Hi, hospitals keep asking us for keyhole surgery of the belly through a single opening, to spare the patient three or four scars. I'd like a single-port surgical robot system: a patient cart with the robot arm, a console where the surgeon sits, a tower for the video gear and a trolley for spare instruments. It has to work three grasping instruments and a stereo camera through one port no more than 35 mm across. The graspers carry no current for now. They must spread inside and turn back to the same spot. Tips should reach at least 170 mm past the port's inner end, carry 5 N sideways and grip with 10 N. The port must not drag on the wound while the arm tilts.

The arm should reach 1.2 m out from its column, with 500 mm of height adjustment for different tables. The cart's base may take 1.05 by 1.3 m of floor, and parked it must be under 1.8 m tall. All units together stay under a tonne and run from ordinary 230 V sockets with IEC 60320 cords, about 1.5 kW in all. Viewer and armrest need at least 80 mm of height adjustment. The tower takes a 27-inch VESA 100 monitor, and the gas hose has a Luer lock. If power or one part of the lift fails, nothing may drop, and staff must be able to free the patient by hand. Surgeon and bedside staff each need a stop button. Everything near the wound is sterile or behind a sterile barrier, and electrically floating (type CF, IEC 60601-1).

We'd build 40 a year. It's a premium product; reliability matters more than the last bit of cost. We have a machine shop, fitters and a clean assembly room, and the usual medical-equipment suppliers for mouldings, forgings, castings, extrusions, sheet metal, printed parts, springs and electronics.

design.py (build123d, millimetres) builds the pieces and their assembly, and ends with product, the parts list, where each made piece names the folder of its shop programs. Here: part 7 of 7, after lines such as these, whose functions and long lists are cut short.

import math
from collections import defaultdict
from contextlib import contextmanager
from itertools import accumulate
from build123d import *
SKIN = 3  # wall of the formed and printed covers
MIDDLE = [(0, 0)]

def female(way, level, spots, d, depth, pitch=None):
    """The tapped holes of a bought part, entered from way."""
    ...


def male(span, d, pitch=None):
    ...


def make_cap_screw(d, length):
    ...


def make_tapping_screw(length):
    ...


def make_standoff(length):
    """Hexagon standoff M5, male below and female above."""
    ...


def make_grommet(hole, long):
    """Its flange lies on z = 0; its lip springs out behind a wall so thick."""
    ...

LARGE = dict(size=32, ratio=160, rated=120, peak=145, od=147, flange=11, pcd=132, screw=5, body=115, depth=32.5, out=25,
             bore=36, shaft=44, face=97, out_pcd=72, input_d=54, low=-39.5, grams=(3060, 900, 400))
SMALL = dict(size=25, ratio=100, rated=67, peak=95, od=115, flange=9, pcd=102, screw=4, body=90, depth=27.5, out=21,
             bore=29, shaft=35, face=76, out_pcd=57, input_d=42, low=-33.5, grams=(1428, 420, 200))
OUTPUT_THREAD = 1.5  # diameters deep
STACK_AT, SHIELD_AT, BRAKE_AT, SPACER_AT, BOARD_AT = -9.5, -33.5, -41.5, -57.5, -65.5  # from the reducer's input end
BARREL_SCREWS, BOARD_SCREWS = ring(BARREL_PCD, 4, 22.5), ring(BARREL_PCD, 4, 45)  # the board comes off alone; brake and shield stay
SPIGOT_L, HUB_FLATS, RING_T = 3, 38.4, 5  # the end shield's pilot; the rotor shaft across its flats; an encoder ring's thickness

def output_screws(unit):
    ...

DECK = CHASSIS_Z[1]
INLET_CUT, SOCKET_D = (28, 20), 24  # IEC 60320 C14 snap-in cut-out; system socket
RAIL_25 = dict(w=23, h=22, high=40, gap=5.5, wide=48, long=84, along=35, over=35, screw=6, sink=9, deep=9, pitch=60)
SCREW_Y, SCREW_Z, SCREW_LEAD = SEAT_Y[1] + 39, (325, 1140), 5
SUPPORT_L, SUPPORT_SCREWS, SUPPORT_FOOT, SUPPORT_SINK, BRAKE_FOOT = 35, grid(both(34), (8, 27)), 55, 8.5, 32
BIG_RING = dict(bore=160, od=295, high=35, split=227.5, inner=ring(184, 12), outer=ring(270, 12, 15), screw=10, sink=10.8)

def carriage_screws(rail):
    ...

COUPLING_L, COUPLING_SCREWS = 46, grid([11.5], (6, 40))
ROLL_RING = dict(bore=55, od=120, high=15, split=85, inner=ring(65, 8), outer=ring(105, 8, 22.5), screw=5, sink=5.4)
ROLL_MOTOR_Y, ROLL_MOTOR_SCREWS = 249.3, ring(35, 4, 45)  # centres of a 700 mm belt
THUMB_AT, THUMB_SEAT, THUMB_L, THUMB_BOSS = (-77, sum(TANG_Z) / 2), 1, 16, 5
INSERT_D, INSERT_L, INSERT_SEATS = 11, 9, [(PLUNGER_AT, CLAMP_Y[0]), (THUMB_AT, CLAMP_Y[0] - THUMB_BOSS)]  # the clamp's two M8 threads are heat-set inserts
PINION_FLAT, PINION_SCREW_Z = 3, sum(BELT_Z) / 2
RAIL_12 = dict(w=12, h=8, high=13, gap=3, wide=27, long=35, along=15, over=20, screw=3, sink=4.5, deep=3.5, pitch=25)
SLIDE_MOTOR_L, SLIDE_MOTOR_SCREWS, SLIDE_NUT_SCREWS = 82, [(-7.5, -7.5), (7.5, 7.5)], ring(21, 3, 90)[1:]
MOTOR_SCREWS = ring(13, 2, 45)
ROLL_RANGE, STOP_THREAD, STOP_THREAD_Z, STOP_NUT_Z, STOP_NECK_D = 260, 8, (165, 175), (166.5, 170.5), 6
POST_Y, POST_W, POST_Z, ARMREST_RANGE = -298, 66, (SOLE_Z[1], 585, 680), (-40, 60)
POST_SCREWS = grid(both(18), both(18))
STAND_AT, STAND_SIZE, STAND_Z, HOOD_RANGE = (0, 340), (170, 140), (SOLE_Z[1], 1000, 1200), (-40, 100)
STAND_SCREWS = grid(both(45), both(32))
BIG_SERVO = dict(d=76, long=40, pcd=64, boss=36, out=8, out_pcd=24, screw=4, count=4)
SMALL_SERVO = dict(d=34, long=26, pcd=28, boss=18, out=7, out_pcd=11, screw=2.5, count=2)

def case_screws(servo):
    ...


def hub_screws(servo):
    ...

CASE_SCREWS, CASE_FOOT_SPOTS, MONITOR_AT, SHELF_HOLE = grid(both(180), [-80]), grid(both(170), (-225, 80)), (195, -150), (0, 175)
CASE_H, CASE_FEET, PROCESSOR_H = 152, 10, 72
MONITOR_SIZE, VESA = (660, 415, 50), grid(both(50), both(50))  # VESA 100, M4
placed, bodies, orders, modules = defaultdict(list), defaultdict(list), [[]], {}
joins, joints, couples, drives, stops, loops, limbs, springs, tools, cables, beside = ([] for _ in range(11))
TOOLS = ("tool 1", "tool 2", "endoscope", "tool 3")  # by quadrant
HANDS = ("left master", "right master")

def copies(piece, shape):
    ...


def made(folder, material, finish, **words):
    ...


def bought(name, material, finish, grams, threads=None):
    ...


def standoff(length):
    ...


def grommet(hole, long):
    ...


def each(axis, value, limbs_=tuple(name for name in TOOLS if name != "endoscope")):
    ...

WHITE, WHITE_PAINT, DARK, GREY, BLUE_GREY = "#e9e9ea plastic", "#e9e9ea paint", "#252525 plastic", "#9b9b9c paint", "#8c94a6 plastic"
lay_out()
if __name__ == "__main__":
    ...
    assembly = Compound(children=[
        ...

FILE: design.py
        *copies("Cap screw M10x20", make_cap_screw(10, 20)),  # Cap screw M10x20
        *copies("Cap screw M10x25", make_cap_screw(10, 25)),  # Cap screw M10x25
        *copies("Cap screw M10x40", make_cap_screw(10, 40)),  # Cap screw M10x40
        *copies("Cap screw M12x40", make_cap_screw(12, 40)),  # Cap screw M12x40
        *copies("Cap screw M12x100", make_cap_screw(12, 100)),  # Cap screw M12x100
        *copies("Grommet 14x12", make_grommet(14, 12)),  # Grommet 14x12
        *copies("Grommet 24x10", make_grommet(24, 10)),  # Grommet 24x10
        *copies("Grommet 30x12", make_grommet(30, 12)),  # Grommet 30x12
        *copies("Grommet 40x2", make_grommet(40, 2)),  # Grommet 40x2
        *copies("Grommet 40x5", make_grommet(40, 5)),  # Grommet 40x5
        *copies("Grommet 40x25", make_grommet(40, 25)),  # Grommet 40x25
        *copies("Standoff M5x22", make_standoff(22)),  # Standoff M5x22
        *copies("Standoff M5x30", make_standoff(30)),  # Standoff M5x30
        *copies("Standoff M5x46", make_standoff(46)),  # Standoff M5x46
        *copies("Standoff M5x70", make_standoff(70)),  # Standoff M5x70
        *copies("Standoff M5x110", make_standoff(110)),  # Standoff M5x110
        *copies("Standoff M5x180", make_standoff(180)),  # Standoff M5x180
        *copies("Standoff M5x183", make_standoff(183)),  # Standoff M5x183
        *copies("Standoff M5x195", make_standoff(195)),  # Standoff M5x195
        *copies("Standoff M5x278", make_standoff(278)),  # Standoff M5x278
        *copies("Tapping screw 2.9x9.5", make_tapping_screw(9.5)),  # Tapping screw 2.9x9.5
        *copies("Tapping screw 2.9x13", make_tapping_screw(13)),  # Tapping screw 2.9x13
        *copies("Tapping screw 2.9x16", make_tapping_screw(16)),  # Tapping screw 2.9x16
        *copies("Tapping screw 2.9x25", make_tapping_screw(25)),  # Tapping screw 2.9x25
    ])

    product = {
        "name": "Single-port surgical robot system",
        "yearly": 40,
        "pieces": {
            "Earth lug": bought("bare ring terminal 2.5 mm2, M4", "copper, tinned", "tin", 1.2),
            "Lock washer": bought("spring lock washer M4, DIN 127 B, 4.1 x 7.6 x 0.9", "zinc steel", "zinc steel", 0.2),
            "Stop button": bought("emergency stop button 22 mm, two opening contacts, 24 V 3 A", "PA6", "red plastic", 60, male((0, -14), 22, 1)),
            "Stop button nut": bought("panel nut M22 x 1", "PA6", "black plastic", 3, female("+Z", -SKIN, MIDDLE, 22, 5, 1)),
            "Large motor housing": made("large_motor_housing", "aluminium 6061-T6", "black anodised aluminium"),
            "Small motor housing": made("small_motor_housing", "aluminium 6061-T6", "black anodised aluminium"),
            "Large rotor shaft": made("large_rotor_shaft", "stainless steel 303", "stainless steel"),
            "Small rotor shaft": made("small_rotor_shaft", "stainless steel 303", "stainless steel"),
            "Large guard tube": made("large_guard_tube", "aluminium 6061-T6", "aluminium"),
            "Small guard tube": made("small_guard_tube", "aluminium 6061-T6", "aluminium"),
            "End shield": made("end_shield", "aluminium 6061-T6", "black anodised aluminium"),
            "Joint board": made("joint_board", "FR4", "green plastic"),
            "Large reducer housing": bought("hollow strain wave reducer with guard-tube seat, size 32, ratio 160, 137 N m", "alloy steel", "grey steel", LARGE["grams"][0]),
            "Large reducer output": bought("hollow strain wave reducer with guard-tube seat, size 32, ratio 160, 137 N m", "bearing steel", "bright steel", LARGE["grams"][1], female("+Z", LARGE["out"], output_screws(LARGE), 5, 5 * OUTPUT_THREAD)),
            "Large reducer input": bought("hollow strain wave reducer with guard-tube seat, size 32, ratio 160, 137 N m", "alloy steel", "bright steel", LARGE["grams"][2]),
            "Small reducer housing": bought("hollow strain wave reducer with guard-tube seat, size 25, ratio 100, 67 N m", "alloy steel", "grey steel", SMALL["grams"][0]),
            "Small reducer output": bought("hollow strain wave reducer with guard-tube seat, size 25, ratio 100, 67 N m", "bearing steel", "bright steel", SMALL["grams"][1], female("+Z", SMALL["out"], output_screws(SMALL), 4, 4 * OUTPUT_THREAD)),
            "Small reducer input": bought("hollow strain wave reducer with guard-tube seat, size 25, ratio 100, 67 N m", "alloy steel", "bright steel", SMALL["grams"][2]),
            "Rotor set screw": {"bought": "ISO4026 M3x4"},
            "Output dowel": {"bought": "ISO2338 4x10"},
            "Joint stator": bought("frameless torque motor 70 x 18, bore 40, 48 V, 1.25 N m", "laminated silicon steel", "copper", 270),
            "Joint rotor": bought("frameless torque motor 70 x 18, bore 40, 48 V, 1.25 N m", "steel", "nickel", 90),
            "Rotor bearing outer ring": bought("sealed ball bearing 6808, 40 x 52 x 7", "bearing steel", "ground steel", 19),
            "Rotor bearing inner ring": bought("sealed ball bearing 6808, 40 x 52 x 7", "bearing steel", "ground steel", 14),
            "Brake body": bought("hollow spring-applied brake 2 N m, 24 V 8 W, bore 40 with two flats, 84 x 16", "steel", "blackened steel", 380, female("-Z", SPACER_AT - BRAKE_AT, BOARD_SCREWS, 3, 8)),
            "Brake disc": bought("hollow spring-applied brake 2 N m, 24 V 8 W, bore 40 with two flats, 84 x 16", "steel", "bright steel", 60),
            "Motor encoder ring": bought("two-pole magnet ring 52 x 5 on a hub, bore 40, tapped M3, for a 14 bit side-shaft encoder", "steel", "blackened steel", 30, female("+X", 26, [(0, RING_T / 2)], 3, 6)),
            "Output encoder ring": bought("two-pole magnet ring 36 x 5 on a hub, bore 26, tapped M3, for a 14 bit side-shaft encoder", "steel", "blackened steel", 17, female("+X", 18, [(0, RING_T / 2)], 3, 5)),
            "Lead bush": bought("rubber cable sleeve 3.6 x 6 x 8", "rubber", "black rubber", 0.2),
            "Board spacer": bought("aluminium spacer 3.2 x 6 x 8", "aluminium", "aluminium", 0.4),
            "Chassis": made("chassis", "mild steel S235", "dark grey paint"),
            "Ballast plate": made("ballast_plate", "mild steel S235", "dark grey paint"),
            "Inlet panel": made("inlet_panel", "aluminium 5052-H32", "aluminium"),
            "Base cover": made("base_cover", "ABS", WHITE),
            "Base lid": made("base_lid", "aluminium 5052-H32", WHITE_PAINT),
            "Lid seam cap": made("lid_seam_cap", "aluminium 5052-H32", WHITE_PAINT),
            "Lid seam gasket": made("lid_seam_gasket", "rubber EPDM", "black rubber"),
            "Mast foot": made("mast_foot", "mild steel S235", "grey paint"),
            "Mast": made("mast", "mild steel S235", "grey paint"),
            "Nut bridge": made("nut_bridge", "aluminium 6061-T6", "aluminium"),
            "Servo bracket": made("servo_bracket", "mild steel S235", "zinc steel"),
            "Spar": made("spar", "aluminium 6063-T6", "aluminium"),
            "Head plate": made("head_plate", "aluminium 6061-T6", WHITE_PAINT),
            "Lift cover": made("lift_cover", "ABS", WHITE),
            "Seam strip": made("seam_strip", "ABS", DARK),
            "Right column cover": made("right_column_cover", "ABS", WHITE),
            "Left column cover": made("left_column_cover", "ABS", WHITE),
            "Helm post": made("helm_post", "mild steel S235", "grey paint"),
            "Helm foot": made("helm_foot", "mild steel S235", "grey paint"),
            "Handle socket": made("handle_socket", "mild steel S235", "grey paint"),
            "Handle pin": bought("heavy spring pin 6 x 40 to ISO 8752", "spring steel", "blackened steel", 5.3),
            "Nut plate": made("nut_plate", "mild steel S235", "zinc steel"),
            "Pod bracket": made("pod_bracket", "mild steel S235", "grey paint"),
            "Helm pod": made("helm_pod", "ABS", WHITE),
            "Steering handle": made("steering_handle", "structural steel S355", WHITE_PAINT),
            "Cart castor": bought("twin-wheel medical castor 125 with brake, stem M12, 250 kg", "steel", "grey plastic", 1100, male((155, 180), 12)),
            "Cart castor wheels": bought("twin-wheel medical castor 125 with brake, stem M12, 250 kg", "polyurethane", "dark grey plastic", 700),
            "Stabiliser foot": bought("levelling foot 60, M12 x 160", "steel", "zinc steel", 300, male((40, DECK + 10), 12)),
            "Battery": bought("LiFePO4 battery 48 V 15 Ah with protection board, fuse and thermistor", "steel", "black paint", 9500),
            "Power supply": bought("enclosed medical power supply 230 V to 48 V 25 A and 24 V 5 A", "aluminium", "aluminium", 2100),
            "Controller": bought("fanless real-time controller with fieldbus master and servo amplifiers, 48 V", "aluminium", "dark grey paint", 2400),
            "Isolating transformer": bought("medical isolating transformer 230 V 1500 VA", "steel", "grey paint", 14000),
            "Safety relay": bought("two-channel safety relay with contactor 48 V 60 A", "PA6", "yellow plastic", 900),
            "Console safety relay": bought("two-channel safety relay with two forcibly guided contactors, 48 V 25 A and 24 V 16 A", "PA6", "yellow plastic", 450),
            "Battery charger": bought("DC UPS module 48 V 40 A with LiFePO4 charger 54 V 3 A and changeover", "aluminium", "aluminium", 900),
            "Base converter": bought("potted DC converter 48 V to 24 V, 150 W", "aluminium", "aluminium", 180),
            "Video converter": bought("video converter, two coax inputs 3 Gbit/s and camera supply, all isolated 4 kV for a type CF applied part, to fibre, 24 V", "aluminium", "dark grey paint", 350),
            "Port monitor": bought("two-channel safety controller with fieldbus and two safe outputs, 24 V 8 W", "aluminium", "dark grey paint", 400),
            "Viewer video unit": bought("stereo video receiver, fibre to two display outputs 1080p60 with 5 V, 24 V 10 W", "aluminium", "dark grey paint", 350),
            "Mains inlet": bought("IEC 60320 C14 snap-in inlet with two fuses, medical filter and insulating boot, 230 V 10 A", "PA6", "black plastic", 45),
            "System socket": bought("keyed circular connector M24 for fibre link and stop loop, with its plug", "brass", "nickel", 90, male((0, -12), SOCKET_D, 1)),
            "Socket nut": bought("panel nut M24 x 1", "brass", "nickel", 8, female("+Z", -SKIN, MIDDLE, SOCKET_D, 4, 1)),
            "Lift rail": bought("profile rail and carriage 25, standard, 1060 long, 26.5 kN", "bearing steel", "ground steel", 3400),
            "Lift carriage": bought("profile rail and carriage 25, standard, 1060 long, 26.5 kN", "bearing steel", "ground steel", 510, female("-Y", -RAIL_25["high"], carriage_screws(RAIL_25), 6, RAIL_25["deep"])),
            "Lift buffer": bought("steel stop pin 30 x 30 with polyurethane sleeve, stud M8", "steel", "black plastic", 130, male((0, -8), 8)),
            "Lift screw": bought("ball screw and nut 25 x 5, thread 815 long, 16.9 kN", "bearing steel", "bright steel", 3100, male((SCREW_Z[1] + SUPPORT_L, SCREW_Z[1] + 53), 17, 1)),
            "Lift nut": bought("ball screw and nut 25 x 5, thread 815 long, 16.9 kN", "bearing steel", "grey steel", 368),
            "Screw support": bought("ball screw support bearing unit BK17", "steel", "blackened steel", 900),
            "Screw support ring": bought("ball screw support bearing unit BK17", "bearing steel", "ground steel", 100),
            "Screw lock nut": bought("bearing lock nut M17 x 1", "steel", "blackened steel", 35, female("+Z", 13, MIDDLE, 17, 13, 1)),
            "Screw brake": bought("foot-mounted spring-applied brake 4 N m, 24 V 12 W, centre height 39, flatted bore 14", "steel", "blackened steel", 850),
            "Screw brake disc": bought("foot-mounted spring-applied brake 4 N m, 24 V 12 W, centre height 39, flatted bore 14", "steel", "bright steel", 80),
            "Lift coupling": bought("clamping disc coupling 34 x 46, bores 14, 6 N m", "aluminium", "aluminium", 85, female("-Y", 0.75, COUPLING_SCREWS, 4, 10)),
            "Lift servo": bought("servo motor 60 mm, 48 V 600 W, 1.9 N m, with 24 V brake and absolute encoder", "aluminium", "black paint", 2100),
            "Lift servo shaft": bought("servo motor 60 mm, 48 V 600 W, 1.9 N m, with 24 V brake and absolute encoder", "steel", "bright steel", 62),
            "Root bearing outer ring": bought("bolted crossed roller bearing 160 x 295 x 35, static 173 kN", "bearing steel", "blackened steel", 6546),
            "Root bearing inner ring": bought("bolted crossed roller bearing 160 x 295 x 35, static 173 kN", "bearing steel", "ground steel", 4854, female("+Z", BIG_RING["high"], BIG_RING["inner"], 10, BIG_RING["high"])),
            "Upper boom": made("upper_boom", "aluminium A356", "aluminium"),
            "Lower boom": made("lower_boom", "aluminium A356", "aluminium"),
            "Upper lid": made("upper_lid", "aluminium 5052-H32", "aluminium"),
            "Lower lid": made("lower_lid", "aluminium 5052-H32", "aluminium"),
            "Upper top cover": made("upper_top_cover", "ABS", WHITE),
            "Upper belly cover": made("upper_belly_cover", "ABS", WHITE),
            "Lower top cover": made("lower_top_cover", "ABS", WHITE),
            "Yaw hatch": made("yaw_hatch", "ABS", WHITE),
            "Lower belly cover": made("lower_belly_cover", "ABS", WHITE),
            "Root flange": made("root_flange", "aluminium 6061-T6", "aluminium"),
            "Elbow spool": made("elbow_spool", "aluminium 6061-T6", "aluminium"),
            "Elbow collar": made("elbow_collar", "PA12", WHITE_PAINT),
            "Yaw collar": made("yaw_collar", "PA12", WHITE_PAINT),
            "Yaw flange": made("yaw_flange", "aluminium 6061-T6", "aluminium"),
            "Hanger spine": made("hanger_spine", "aluminium 6061-T6", "aluminium"),
            "Right hanger cover": made("right_hanger_cover", "PA12", WHITE_PAINT),
            "Left hanger cover": made("left_hanger_cover", "PA12", WHITE_PAINT),
            "Yoke plate": made("yoke_plate", "aluminium 6061-T6", WHITE_PAINT),
            "Yoke foot": made("yoke_foot", "aluminium 6061-T6", WHITE_PAINT),
            "Yoke cover": made("yoke_cover", "PA12", WHITE_PAINT),
            "Belt cover": made("belt_cover", "PA12", WHITE_PAINT),
            "Roll shim": made("roll_shim", "stainless steel 304", "stainless steel"),
            "Cannula arm": made("cannula_arm", "aluminium 6061-T6", "aluminium"),
            "Cannula clamp": made("cannula_clamp", "PA12", "#b9bcc0 plastic"),
            "Cannula fin": made("cannula_fin", "stainless steel 316", "stainless steel"),
            "Cannula tube": made("cannula_tube", "stainless steel 316", "#4a4c50 steel"),
            "Cannula head": made("cannula_head", "stainless steel 316", "stainless steel"),
            "Entry guide": made("entry_guide", "PPSU", "dark grey plastic"),
            "Valve block": made("valve_block", "PPSU", "dark grey plastic"),
            "Cannula seal": made("cannula_seal", "silicone", "white plastic"),
            "Seal cap": made("seal_cap", "PA12", "#c8702a plastic"),
            "Cluster floor": made("cluster_floor", "aluminium 6061-T6", WHITE_PAINT),
            "Cheek plate": made("cheek_plate", "aluminium 6061-T6", "aluminium"),
            "Top bar": made("top_bar", "aluminium 6061-T6", "aluminium"),
            "Pack bracket": made("pack_bracket", "aluminium 6061-T6", "aluminium"),
            "Lead duct": made("lead_duct", "PA12", "#8a8c8f plastic"),
            "Shaft guide": made("shaft_guide", "PA12", "#e9e9ea plastic"),
            "Motor plate": made("motor_plate", "aluminium 6061-T6", "aluminium"),
            "Drive dog": made("drive_dog", "stainless steel 303", "stainless steel"),
            "Dog spring": made("dog_spring", "stainless steel 304", "stainless steel"),
            "Pack cover": made("pack_cover", "PA12", "#8a8c8f plastic"),
            "Pack board": made("pack_board", "FR4", "green plastic"),
            "Cheek cover": made("cheek_cover", "PA12", WHITE_PAINT),
            "Cluster panel": made("cluster_panel", "PA12", WHITE_PAINT),
            "Sterile adapter": made("sterile_adapter", "PA12", "#b9bcc0 plastic"),
            "Adapter floor": made("adapter_floor", "PC", "#b9bcc0 plastic"),
            "Adapter rotor": made("adapter_rotor", "PPSU", "dark grey plastic"),
            "Guide sleeve": made("guide_sleeve", "PPSU", "#b9bcc0 plastic"),
            "Latch bar": made("latch_bar", "stainless steel 304", "stainless steel"),
            "Latch spring": made("latch_spring", "stainless steel 304", "stainless steel"),
            "Latch stud": made("latch_stud", "stainless steel 303", "stainless steel"),
            "Instrument base": made("instrument_base", "aluminium 6061-T6", "#4b4b49 aluminium"),
            "Instrument cover": made("instrument_cover", "PA12", "#4b4b49 plastic"),
            "Spool": made("spool", "stainless steel 303", "stainless steel"),
            "Spool clamp": made("spool_clamp", "stainless steel 303", "stainless steel"),
            "Roll spool": made("roll_spool", "stainless steel 303", "stainless steel"),
            "Roll spool clamp": made("roll_spool_clamp", "stainless steel 303", "stainless steel", threads=male(STOP_THREAD_Z, STOP_THREAD)),
            "Roll stop nut": made("roll_stop_nut", "phosphor bronze", "bronze", threads=female("+Z", STOP_NUT_Z[1], MIDDLE, STOP_THREAD, STOP_NUT_Z[1] - STOP_NUT_Z[0])),
            "Idler block": made("idler_block", "aluminium 6061-T6", "aluminium"),
            "Guide post": made("guide_post", "stainless steel 303", "stainless steel"),
            "Tool shaft": made("tool_shaft", "stainless steel 304", "stainless steel"),
            "Roll drum": made("roll_drum", "stainless steel 304", "stainless steel"),
            "Shaft collar": made("shaft_collar", "stainless steel 304", "stainless steel"),
            "Shaft bush": made("shaft_bush", "stainless steel 303", "stainless steel"),
            "Rope anchor": made("rope_anchor", "stainless steel 303", "stainless steel"),
            "Shaft seal": made("shaft_seal", "silicone", "white plastic"),
            "Cross link": made("cross_link", "stainless steel 420", "stainless steel"),
            "Long link": made("long_link", "stainless steel 420", "stainless steel"),
            "Wrist clevis": made("wrist_clevis", "stainless steel 420", "stainless steel"),
            "Shaft end": made("shaft_end", "stainless steel 420", "stainless steel"),
            "Joint strap": made("joint_strap", "stainless steel 304", "stainless steel"),
            "Jaw": made("jaw", "stainless steel 420", "stainless steel"),
            "Camera head": made("camera_head", "stainless steel 420", "stainless steel"),
            "Probe tip": made("probe_tip", "stainless steel 303", "stainless steel"),
            "Roll bearing outer ring": bought("bolted crossed roller bearing 55 x 120 x 15, static 29.5 kN", "bearing steel", "ground steel", 631),
            "Roll bearing inner ring": bought("bolted crossed roller bearing 55 x 120 x 15, static 29.5 kN", "bearing steel", "ground steel", 369, female("+Z", ROLL_RING["high"], ROLL_RING["inner"], 5, ROLL_RING["high"])),
            "Slip ring stator": bought("pancake slip ring, bore 122, 48 V 10 A, two stop channels, fieldbus and two coax channels of 3 Gbit/s", "aluminium", "dark grey plastic", 110),
            "Slip ring rotor": bought("pancake slip ring, bore 122, 48 V 10 A, two stop channels, fieldbus and two coax channels of 3 Gbit/s", "aluminium", "dark grey plastic", 90),
            "Roll pulley": bought("timing pulley 5MGT, 64 teeth, for 15 mm belt, bored, drilled and slotted by its supplier", "aluminium", "aluminium", 440),
            "Roll pinion": bought("timing pulley 5MGT, 14 teeth, with flanges, for 15 mm belt, bore 8, tapped M4", "steel", "steel", 42, female("+X", 10, [(0, PINION_SCREW_Z)], 4, 6)),
            "Roll belt": bought("timing belt 5MGT, 15 wide, 700 long, 140 teeth", "rubber", "black rubber", 44),
            "Roll motor": bought("planetary gear motor 42 mm, 48 V, 60 rpm, 5 N m, with brake, driver and multi-turn absolute encoder", "steel", "blackened steel", 780, female("-Z", 0, ROLL_MOTOR_SCREWS, 4, 10)),
            "Roll motor shaft": bought("planetary gear motor 42 mm, 48 V, 60 rpm, 5 N m, with brake, driver and multi-turn absolute encoder", "steel", "bright steel", 17),
            "Slide rail": bought("profile rail and carriage miniature 12, standard, 270 long, 2.84 kN", "bearing steel", "ground steel", 175),
            "Slide carriage": bought("profile rail and carriage miniature 12, standard, 270 long, 2.84 kN", "bearing steel", "ground steel", 34, female("-Y", -RAIL_12["high"], carriage_screws(RAIL_12), 3, RAIL_12["deep"])),
            "Slide motor": bought("ball screw servo unit 8 x 2, 22 mm, 24 V 20 W, 0.05 N m, with brake and multi-turn absolute encoder", "aluminium", "black paint", 150, female("-Z", 0, SLIDE_MOTOR_SCREWS, 3, 8)),
            "Slide screw": bought("ball screw servo unit 8 x 2, 22 mm, 24 V 20 W, 0.05 N m, with brake and multi-turn absolute encoder", "bearing steel", "bright steel", 105),
            "Slide nut": bought("ball screw servo unit 8 x 2, 22 mm, 24 V 20 W, 0.05 N m, with brake and multi-turn absolute encoder", "bearing steel", "grey steel", 19),
            "Slide bush": bought("sintered bronze bush 5 x 8 x 8", "bronze", "bronze", 2),
            "Tool motor": bought("brushless gear motor 16 mm, 24 V 8 W, planetary 62 to 1, 0.3 N m, cross-drilled shaft, with multi-turn absolute encoder", "steel", "bright steel", 62, female("+Z", 0, MOTOR_SCREWS, 2, 5)),
            "Tool motor shaft": bought("brushless gear motor 16 mm, 24 V 8 W, planetary 62 to 1, 0.3 N m, cross-drilled shaft, with multi-turn absolute encoder", "steel", "bright steel", 1.2),
            "Idler sheave": bought("idler sheave 7 x 0.9, bore 3, for 0.6 rope", "stainless steel", "stainless steel", 0.2),
            "Idler shim": bought("shim ring DIN 988 3 x 6 x 0.5", "stainless steel", "stainless steel", 0.08),
            "Guide sheave": bought("idler sheave 10 x 0.9, bore 4, for 0.6 rope", "stainless steel", "stainless steel", 0.4),
            "Thrust shaft washer": bought("stainless thrust ball bearing F5-10M, 5 x 10 x 4, static 830 N", "stainless steel", "ground steel", 0.8),
            "Thrust housing washer": bought("stainless thrust ball bearing F5-10M, 5 x 10 x 4, static 830 N", "stainless steel", "ground steel", 0.4),
            "Shaft bearing outer ring": bought("stainless ball bearing MR95, 5 x 9 x 3", "stainless steel", "ground steel", 0.4),
            "Shaft bearing inner ring": bought("stainless ball bearing MR95, 5 x 9 x 3", "stainless steel", "ground steel", 0.25),
            "Spool foot bearing outer ring": bought("stainless ball bearing MR128, 8 x 12 x 3.5", "stainless steel", "ground steel", 0.6),
            "Spool foot bearing inner ring": bought("stainless ball bearing MR128, 8 x 12 x 3.5", "stainless steel", "ground steel", 0.45),
            "Spool top bearing outer ring": bought("stainless ball bearing MR84, 4 x 8 x 3", "stainless steel", "ground steel", 0.35),
            "Spool top bearing inner ring": bought("stainless ball bearing MR84, 4 x 8 x 3", "stainless steel", "ground steel", 0.2),
            "Clutch button": bought("panel push button 12 mm, momentary, 24 V", "stainless steel", "grey steel", 8, male((0, -12), 12, 0.75)),
            "Button nut": bought("panel nut M12 x 0.75", "brass", "nickel", 2, female("+Z", -SKIN, MIDDLE, 12, 2.5, 0.75)),
            "Camera module": bought("stereo camera module 7 mm in an insulating sleeve, with two LEDs and serialiser, 3 Gbit/s and 5 V on each of two micro-coax", "glass", "black plastic", 1.5),
            "Video plug": bought("blind-mate coax target plug, 50 ohm, 6 GHz, in an insulating body 12 mm", "PEEK", "#b9a27a plastic", 2),
            "Video feed-through": bought("blind-mate coax feed-through, 50 ohm, 6 GHz, in an insulating body 10 mm", "PEEK", "#b9a27a plastic", 1.5),
            "Video jack": bought("blind-mate coax jack with sprung contacts, 50 ohm, 6 GHz, in an insulating body 7 mm", "PEEK", "#b9a27a plastic", 2),
            "Gas port": bought("self-closing Luer lock valve, male M5", "stainless steel", "stainless steel", 4, male((0, -6), 5)),
            "Plunger body": bought("stainless indexing plunger M8 with knob, pin 5, stroke 6, spring 15 N", "stainless steel", "stainless steel", 8, male((0, -9.5), 8)),
            "Plunger pin": bought("stainless indexing plunger M8 with knob, pin 5, stroke 6, spring 15 N", "stainless steel", "stainless steel", 18),
            "Thumb screw": bought("knurled thumb screw M8 x 16, PEEK, round tip", "PEEK", "#b9bcc0 plastic", 6, male((0, -THUMB_L), 8)),
            "Clamp insert": bought("heat-set insert M8, stainless, knurled, 11 x 9", "stainless steel", "steel", 3, female("+Z", 0, MIDDLE, 8, INSERT_L)),
            "Channel valve": bought("silicone cross-slit trocar valve 10.5 x 8, for 8 mm shafts", "silicone", "white plastic", 0.2),
            "Cluster converter": bought("potted DC converter 48 V to 24 V, 150 W", "aluminium", "aluminium", 180),
            "Cannula O-ring": {"bought": "ORING 28x1.5"},
            "Set screw": {"bought": "ISO4026 M4x6"},
            "Spool set screw": {"bought": "ISO4026 M3x4"},
            "Link pin": {"bought": "ISO2338 2x6"},
            "Strap pin": {"bought": "ISO2338 1x4"},
            "Latch pin": {"bought": "ISO2338 2x6"},
            "Dog pin": {"bought": "ISO2338 1.5x6"},
            "Small dowel": {"bought": "ISO2338 3x10"},
            "Sole plate": made("sole_plate", "mild steel S235", "black paint"),
            "Toe bumper": made("toe_bumper", "rubber EPDM", "black rubber"),
            "Heel bumper": made("heel_bumper", "rubber EPDM", "black rubber"),
            "Right pod shell": made("right_pod_shell", "ABS", WHITE),
            "Left pod shell": made("left_pod_shell", "ABS", WHITE),
            "Pod rib": made("pod_rib", "mild steel S235", "zinc steel"),
            "Right box wall": made("right_box_wall", "ABS", WHITE),
            "Left box wall": made("left_box_wall", "ABS", WHITE),
            "Box top": made("box_top", "ABS", "#4a4a4a plastic"),
            "Stand flare": made("stand_flare", "PA12", WHITE_PAINT),
            "Pedal tray": made("pedal_tray", "aluminium 5052-H32", "#2a2a2a paint"),
            "Handle bracket": made("handle_bracket", "mild steel S235", "zinc steel"),
            "Armrest plate": made("armrest_plate", "aluminium 6061-T6", "black paint"),
            "Armrest pad": made("armrest_pad", "ABS", DARK),
            "Pad post": made("pad_post", "ABS", DARK),
            "Hood deck": made("hood_deck", "aluminium 6061-T6", "aluminium"),
            "Right hood rib": made("right_hood_rib", "aluminium 5052-H32", "aluminium"),
            "Left hood rib": made("left_hood_rib", "aluminium 5052-H32", "aluminium"),
            "Hood band": made("hood_band", "ABS", WHITE),
            "Right hood side": made("right_hood_side", "ABS", WHITE),
            "Left hood side": made("left_hood_side", "ABS", WHITE),
            "Hood trim": made("hood_trim", "ABS", DARK),
            "Hood vent": made("hood_vent", "ABS", "#c9c9cb plastic"),
            "Viewer": made("viewer", "PA12", DARK),
            "Viewer bracket": made("viewer_bracket", "mild steel S235", "zinc steel"),
            "Brow": made("brow", "PA12", WHITE_PAINT),
            "Back handle": made("back_handle", "aluminium 6061-T4", "aluminium"),
            "Master mount": made("master_mount", "aluminium 6061-T6", WHITE_PAINT),
            "Shoulder frame": made("shoulder_frame", "aluminium 6061-T6", "aluminium"),
            "Shoulder cheek": made("shoulder_cheek", "aluminium 5052-H32", "aluminium"),
            "Shoulder cover": made("shoulder_cover", "PA12", WHITE_PAINT),
            "Master upper arm": made("master_upper_arm", "aluminium 6061-T6", GREY),
            "Master crank": made("master_crank", "aluminium 6061-T6", GREY),
            "Balance spring": made("balance_spring", "spring steel", "zinc steel"),
            "Master rod": made("master_rod", "aluminium 6061-T6", "black anodised aluminium"),
            "Master forearm": made("master_forearm", "aluminium 6061-T6", GREY),
            "Outer gimbal link": made("outer_gimbal_link", "aluminium 6061-T6", GREY),
            "Middle gimbal link": made("middle_gimbal_link", "aluminium 6061-T6", GREY),
            "Inner gimbal link": made("inner_gimbal_link", "aluminium 6061-T6", GREY),
            "Master grip": made("master_grip", "PA12", "grey plastic"),
            "Console castor": bought("low twin-wheel machine castor 32 with brake, stem M10, 100 kg", "steel", "grey steel", 45, male((38, 50), 10)),
            "Console castor wheels": bought("low twin-wheel machine castor 32 with brake, stem M10, 100 kg", "PA6", "dark grey plastic", 40),
            "Hood column": bought("lifting column, linear actuator 170 x 140 with 24 V motor, 1500 N, stroke 140, self-locking, with cable duct", "aluminium", WHITE_PAINT, 13000, female("-Z", STAND_Z[0], STAND_SCREWS, 8, 20)),
            "Hood ram": bought("lifting column, linear actuator 170 x 140 with 24 V motor, 1500 N, stroke 140, self-locking, with cable duct", "aluminium", "aluminium", 4000, female("+Z", STAND_Z[2], STAND_SCREWS, 8, 20)),
            "Armrest column": bought("lifting column, linear actuator 66 x 66 with 24 V motor, 600 N, stroke 100, self-locking", "aluminium", "aluminium", 2600, female("-Z", POST_Z[0], POST_SCREWS, 6, 20)),
            "Armrest ram": bought("lifting column, linear actuator 66 x 66 with 24 V motor, 600 N, stroke 100, self-locking", "aluminium", "#a9adb8 paint", 800, female("+Z", POST_Z[2], POST_SCREWS, 6, 20)),
            "Black pedal": bought("medical foot switch, 24 V, black", "PA6", "black plastic", 220),
            "Yellow pedal": bought("medical foot switch, 24 V, yellow", "PA6", "#d8cf5a plastic", 220),
            "Blue pedal": bought("medical foot switch, 24 V, blue", "PA6", "#4a6fb0 plastic", 220),
            "Touch panel": bought("capacitive touch pad 50, 5 V", "glass", "black plastic", 40),
            "Eyepiece display": bought("eyepiece with OLED microdisplay 1920 x 1080 and head sensor, 5 V", "aluminium", "black plastic", 260),
            "Arm servo": bought("servo actuator 76 mm, 48 V, planetary 18 to 1, 9 N m, with driver and absolute encoder", "aluminium", "dark grey paint", 520, female("+Z", 0, case_screws(BIG_SERVO), 4, 8)),
            "Arm servo output": bought("servo actuator 76 mm, 48 V, planetary 18 to 1, 9 N m, with driver and absolute encoder", "steel", "bright steel", 70, female("+Z", BIG_SERVO["out"], hub_screws(BIG_SERVO), 4, 9)),
            "Gimbal servo": bought("servo actuator 34 mm, 48 V, planetary 10 to 1, 0.5 N m, with driver, absolute encoder and sensor input", "aluminium", GREY, 62, female("+Z", 0, case_screws(SMALL_SERVO), 2.5, 8)),
            "Gimbal servo output": bought("servo actuator 34 mm, 48 V, planetary 10 to 1, 0.5 N m, with driver, absolute encoder and sensor input", "steel", "bright steel", 10, female("+Z", SMALL_SERVO["out"], hub_screws(SMALL_SERVO), 2.5, 9)),
            "Grip sensor": bought("linear Hall sensor 4 x 14, 5 V", "PA6", "black plastic", 0.5),
            "Paddle magnet": {"bought": "MAGNET 4x2"},
            "Pivot outer ring": bought("double-row ball bearing 6 x 19 x 10 with extended inner ring", "bearing steel", "ground steel", 10),
            "Pivot inner ring": bought("double-row ball bearing 6 x 19 x 10 with extended inner ring", "bearing steel", "ground steel", 5),
            "Long spring post": bought("grooved post for tension springs, 8 x 20, stud M5", "stainless steel", "stainless steel", 8, male((0, -5), 5)),
            "Short spring post": bought("grooved post for tension springs, 8 x 11, stud M5", "stainless steel", "stainless steel", 5, male((0, -5), 5)),
            "Tower base": made("tower_base", "mild steel S235", WHITE_PAINT),
            "Corner bumper": made("corner_bumper", "ABS", "#a4a5a7 plastic"),
            "Tower upright": made("tower_upright", "mild steel S235", WHITE_PAINT),
            "Upright cap": made("upright_cap", "mild steel S235", WHITE_PAINT),
            "Side strip": made("side_strip", "ABS", "#77787a plastic"),
            "Shelf plate": made("shelf_plate", "steel DC01", WHITE_PAINT),
            "Shelf rim": made("shelf_rim", "steel DC01", WHITE_PAINT),
            "Shelf doubler": made("shelf_doubler", "mild steel S235", WHITE_PAINT),
            "Back panel": made("back_panel", "aluminium 5052-H32", "#b4b5b6 paint"),
            "Monitor post": made("monitor_post", "aluminium 6061-T6", "aluminium"),
            "Monitor bracket": made("monitor_bracket", "mild steel S235", WHITE_PAINT),
            "Trolley hoop": made("trolley_hoop", "stainless steel 304", "#dcdcde steel"),
            "Trolley shelf": made("trolley_shelf", "stainless steel 304", "stainless steel"),
            "Long guard rail": made("long_guard_rail", "stainless steel 304", "stainless steel"),
            "Short guard rail": made("short_guard_rail", "stainless steel 304", "stainless steel"),
            "Trolley mat": made("trolley_mat", "silicone", "#5b7099 plastic"),
            "Tower castor": bought("twin-wheel medical castor 100 with brake, stem M12, 100 kg", "steel", "dark grey plastic", 420, male((125, 150), 12)),
            "Tower castor wheels": bought("twin-wheel medical castor 100 with brake, stem M12, 100 kg", "polyurethane", "#c4c5c7 plastic", 300),
            "Trolley castor": bought("twin-wheel castor 70 with brake and expanding stem 22", "PA6", "grey plastic", 110),
            "Trolley castor wheels": bought("twin-wheel castor 70 with brake and expanding stem 22", "PA6", "#d8d8da plastic", 90),
            "Mains unit": bought("medical isolating transformer and UPS, 230 V 2000 VA", "steel", WHITE_PAINT, 22000),
            "Mains unit bar": bought("medical isolating transformer and UPS, 230 V 2000 VA", "ABS", BLUE_GREY, 200),
            "Core computer": bought("medical computer with fibre links, 230 V 400 W", "steel", WHITE_PAINT, 9000, female("+Z", CASE_FEET + CASE_H + 28, CASE_SCREWS, 6, 14)),
            "Core computer bar": bought("medical computer with fibre links, 230 V 400 W", "ABS", BLUE_GREY, 200),
            "Insufflator": bought("CO2 insufflator, 230 V 100 W", "steel", WHITE_PAINT, 8000),
            "Insufflator bar": bought("CO2 insufflator, 230 V 100 W", "ABS", BLUE_GREY, 200),
            "Generator": bought("electrosurgical generator, 230 V 400 W", "steel", WHITE_PAINT, 8000),
            "Generator bar": bought("electrosurgical generator, 230 V 400 W", "ABS", BLUE_GREY, 200),
            "Image processor": bought("stereo endoscope image processor, 230 V 120 W", "steel", WHITE_PAINT, 6000),
            "Image processor screen": bought("stereo endoscope image processor, 230 V 120 W", "glass", "black plastic", 100),
            "Monitor": bought("surgical monitor 27 inch, 24 V 70 W, VESA 100", "ABS", WHITE, 7000, female("+Y", 0, VESA, 4, 10)),
            "Monitor screen": bought("surgical monitor 27 inch, 24 V 70 W, VESA 100", "glass", "#1e1e1e plastic", 1200),
            "Button screw M4x6": {"bought": "ISO7380 M4x6"},
            "Button screw M4x8": {"bought": "ISO7380 M4x8"},
            "Button screw M4x10": {"bought": "ISO7380 M4x10"},
            "Button screw M4x12": {"bought": "ISO7380 M4x12"},
            "Button screw M5x10": {"bought": "ISO7380 M5x10"},
            "Button screw M5x12": {"bought": "ISO7380 M5x12"},
            "Button screw M5x16": {"bought": "ISO7380 M5x16"},
            "Button screw M6x12": {"bought": "ISO7380 M6x12"},
            "Button screw M6x16": {"bought": "ISO7380 M6x16"},
            "Cap screw M2.5x10": {"bought": "ISO4762 M2.5x10"},
            "Cap screw M2.5x16": {"bought": "ISO4762 M2.5x16"},
            "Cap screw M2.5x25": {"bought": "ISO4762 M2.5x25"},
            "Cap screw M2x10": {"bought": "ISO4762 M2x10"},
            "Cap screw M3x10": {"bought": "ISO4762 M3x10"},
            "Cap screw M3x12": {"bought": "ISO4762 M3x12"},
            "Cap screw M3x16": {"bought": "ISO4762 M3x16"},
            "Cap screw M3x30": {"bought": "ISO4762 M3x30"},
            "Cap screw M4x10": {"bought": "ISO4762 M4x10"},
            "Cap screw M4x12": {"bought": "ISO4762 M4x12"},
            "Cap screw M4x16": {"bought": "ISO4762 M4x16"},
            "Cap screw M4x20": {"bought": "ISO4762 M4x20"},
            "Cap screw M4x25": {"bought": "ISO4762 M4x25"},
            "Cap screw M4x30": {"bought": "ISO4762 M4x30"},
            "Cap screw M5x14": {"bought": "ISO4762 M5x14"},
            "Cap screw M5x16": {"bought": "ISO4762 M5x16"},
            "Cap screw M5x20": {"bought": "ISO4762 M5x20"},
            "Cap screw M5x30": {"bought": "ISO4762 M5x30"},
            "Cap screw M5x35": {"bought": "ISO4762 M5x35"},
            "Cap screw M6x8": {"bought": "ISO4762 M6x8"},
            "Cap screw M6x10": {"bought": "ISO4762 M6x10"},
            "Cap screw M6x12": {"bought": "ISO4762 M6x12"},
            "Cap screw M6x16": {"bought": "ISO4762 M6x16"},
            "Cap screw M6x20": {"bought": "ISO4762 M6x20"},
            "Cap screw M6x25": {"bought": "ISO4762 M6x25"},
            "Cap screw M6x40": {"bought": "ISO4762 M6x40"},
            "Cap screw M8x20": {"bought": "ISO4762 M8x20"},
            "Cap screw M8x25": {"bought": "ISO4762 M8x25"},
            "Cap screw M8x30": {"bought": "ISO4762 M8x30"},
            "Cap screw M8x35": {"bought": "ISO4762 M8x35"},
            "Cap screw M8x40": {"bought": "ISO4762 M8x40"},
            "Cap screw M8x55": {"bought": "ISO4762 M8x55"},
            "Cap screw M10x20": {"bought": "ISO4762 M10x20"},
            "Cap screw M10x25": {"bought": "ISO4762 M10x25"},
            "Cap screw M10x40": {"bought": "ISO4762 M10x40"},
            "Cap screw M12x40": {"bought": "ISO4762 M12x40"},
            "Cap screw M12x100": {"bought": "ISO4762 M12x100"},
            "Grommet 14x12": grommet(14, 12),
            "Grommet 24x10": grommet(24, 10),
            "Grommet 30x12": grommet(30, 12),
            "Grommet 40x2": grommet(40, 2),
            "Grommet 40x5": grommet(40, 5),
            "Grommet 40x25": grommet(40, 25),
            "Standoff M5x22": standoff(22),
            "Standoff M5x30": standoff(30),
            "Standoff M5x46": standoff(46),
            "Standoff M5x70": standoff(70),
            "Standoff M5x110": standoff(110),
            "Standoff M5x180": standoff(180),
            "Standoff M5x183": standoff(183),
            "Standoff M5x195": standoff(195),
            "Standoff M5x278": standoff(278),
            "Tapping screw 2.9x9.5": {"bought": "TAPPING 2.9x9.5"},
            "Tapping screw 2.9x13": {"bought": "TAPPING 2.9x13"},
            "Tapping screw 2.9x16": {"bought": "TAPPING 2.9x16"},

            "Tapping screw 2.9x25": {"bought": "TAPPING 2.9x25"},
        },
        "bodies": bodies, "joins": joins, "joints": joints, "stops": stops, "loops": loops, "couples": couples, "limbs": limbs, "springs": springs,
        "drives": drives, "tools": tools, "order": orders[0], "beside": beside,
        # Rails. 230 V: a fused inlet on each of cart, console and tower, 10 A, whose earth goes to a stud on the base plate. The cart's
        #   and the tower's feed isolating transformers, the console's a medical supply.
        #   48 V 25 A: the cart's supply feeds the battery charger, which changes over to the battery without a break; from there through
        #   the safety relay's contactor to the controller's amplifier and the harness.
        #   24 V 6 A: the base converter, on the backed 48 V ahead of the contactor, for relay, stop loop, logic and video converter.
        #   24 V 6 A, twice: a converter on each cheek of the cluster, from the slip ring's 48 V, for two slides and two packs.
        #   48 V and 24 V of the console: its own supply, through its own safety relay to all its drives; only the logic is fed ahead of that.
        # Lift motor, brake and encoder: the controller's amplifier (48 V, 20 A peak), by the lead up the mast. The second brake, on the
        #   screw itself, has an output and a lead of its own.
        # Port monitor: a computer apart from the controller. It reads all axes' encoders on the fieldbus, and opens the safety relay's
        #   stop loop before the port drags.
        # Root, fold, yaw and pitch: a Joint board each (48 V, fused), which drives motor and brake by their two leads, reads both encoder
        #   rings, and measures the current in each phase: it limits that to 10 A, and from it tells a collision, or the hand that guides the
        #   clutched arm. One hybrid harness (48 V 10 A, stop loop, fieldbus) runs from board to board through the guard tubes.
        # Roll motor, brake and encoder: the gear motor's own driver, on a spur of the harness in the yoke.
        # Insertion motors, brakes and encoders: their own drivers; clutch buttons: inputs of these. The cluster's leads are spliced at
        #   the slip ring's terminals, where they are drawn to end
        # Tool motors and encoders: a Pack board each (24 V, 3 A), by a flat flex.
        # Camera and its lights: fed over a coax for each eye, by the endoscope's plugs, the adapter's feed-throughs, the pack's jacks, the slip
        #   ring and the twin coax to the video converter; from there by fibre to the image processor. That feeds the monitor and, by a second
        #   fibre through both floor cables, the console's video unit, which drives the two eyepieces.
        # Masters: servos with their own drivers and encoders, chained on two harnesses from the console's controller, which also drives
        #   the three lifting columns and reads pedals and touch pad, and the head sensor over the core's link. The last servo reads the grip's sensor.
        # Stop buttons on helm and armrest: two channels in series through both safety relays, by the floor cable. Either button drops the
        #   cart's 48 V and the console's drives: all brakes close by their springs, the columns lock themselves, and the masters float on their springs.
        # What touches the patient floats (type CF): plastic clamp, adapters, rotors, sleeves and guide keep cannula and tools 8 mm of creepage
        #   or more from the cart's metal, and the camera's circuit is isolated in the video converter. The three tools are cold graspers.
        # The detachable mains cords, the gas hose to the cannula, the generator's leads and the tower's hand scanner are left off
        "cables": cables,
        "carries": [{"on": ["Armrest pad-1"], "newtons": 300}, {"on": ["Trolley mat-1"], "newtons": 100}],
        "spec": {"grams": 860000,
                 "volts": 230, "watts": 1500},
        "show": [
            {"move": {"lift": 90, "root": 18, "fold": 18, "yaw": -18, "pitch": 12, "roll": -24, "hood height": 12, "armrest height": 12}, "seconds": 1.2},
            {"move": {"lift": 0, "root": 0, "fold": 0, "yaw": 0, "pitch": 0, "roll": 0}, "seconds": 1.2},
            {"move": {**each("insertion", 190, TOOLS), **each("shoulder", 12, HANDS)}, "seconds": 1.9},
            {"move": {**each("shoulder pitch", 15, TOOLS), **each("shoulder yaw", -15, TOOLS), "endoscope elbow pitch": -17.5, "endoscope elbow yaw": 17.5,
                      **each("wrist pitch", -17.5), **each("wrist yaw", 20), **each("grip", 35),
                      **each("crank", -12, HANDS), **each("gimbal 2", 30, HANDS), "left master yaw": -10, "right master yaw": 10}, "seconds": 0.9},
            {"move": {**each("grip", 0), **each("roll", 20), **each("wrist pitch", -5), **each("paddle 1", 8, HANDS), **each("paddle 2", 8, HANDS),
                      **each("gimbal 1", 20, HANDS), **each("gimbal 3", 20, HANDS), **each("gimbal 4", 40, HANDS)}, "seconds": 0.8}],
    }
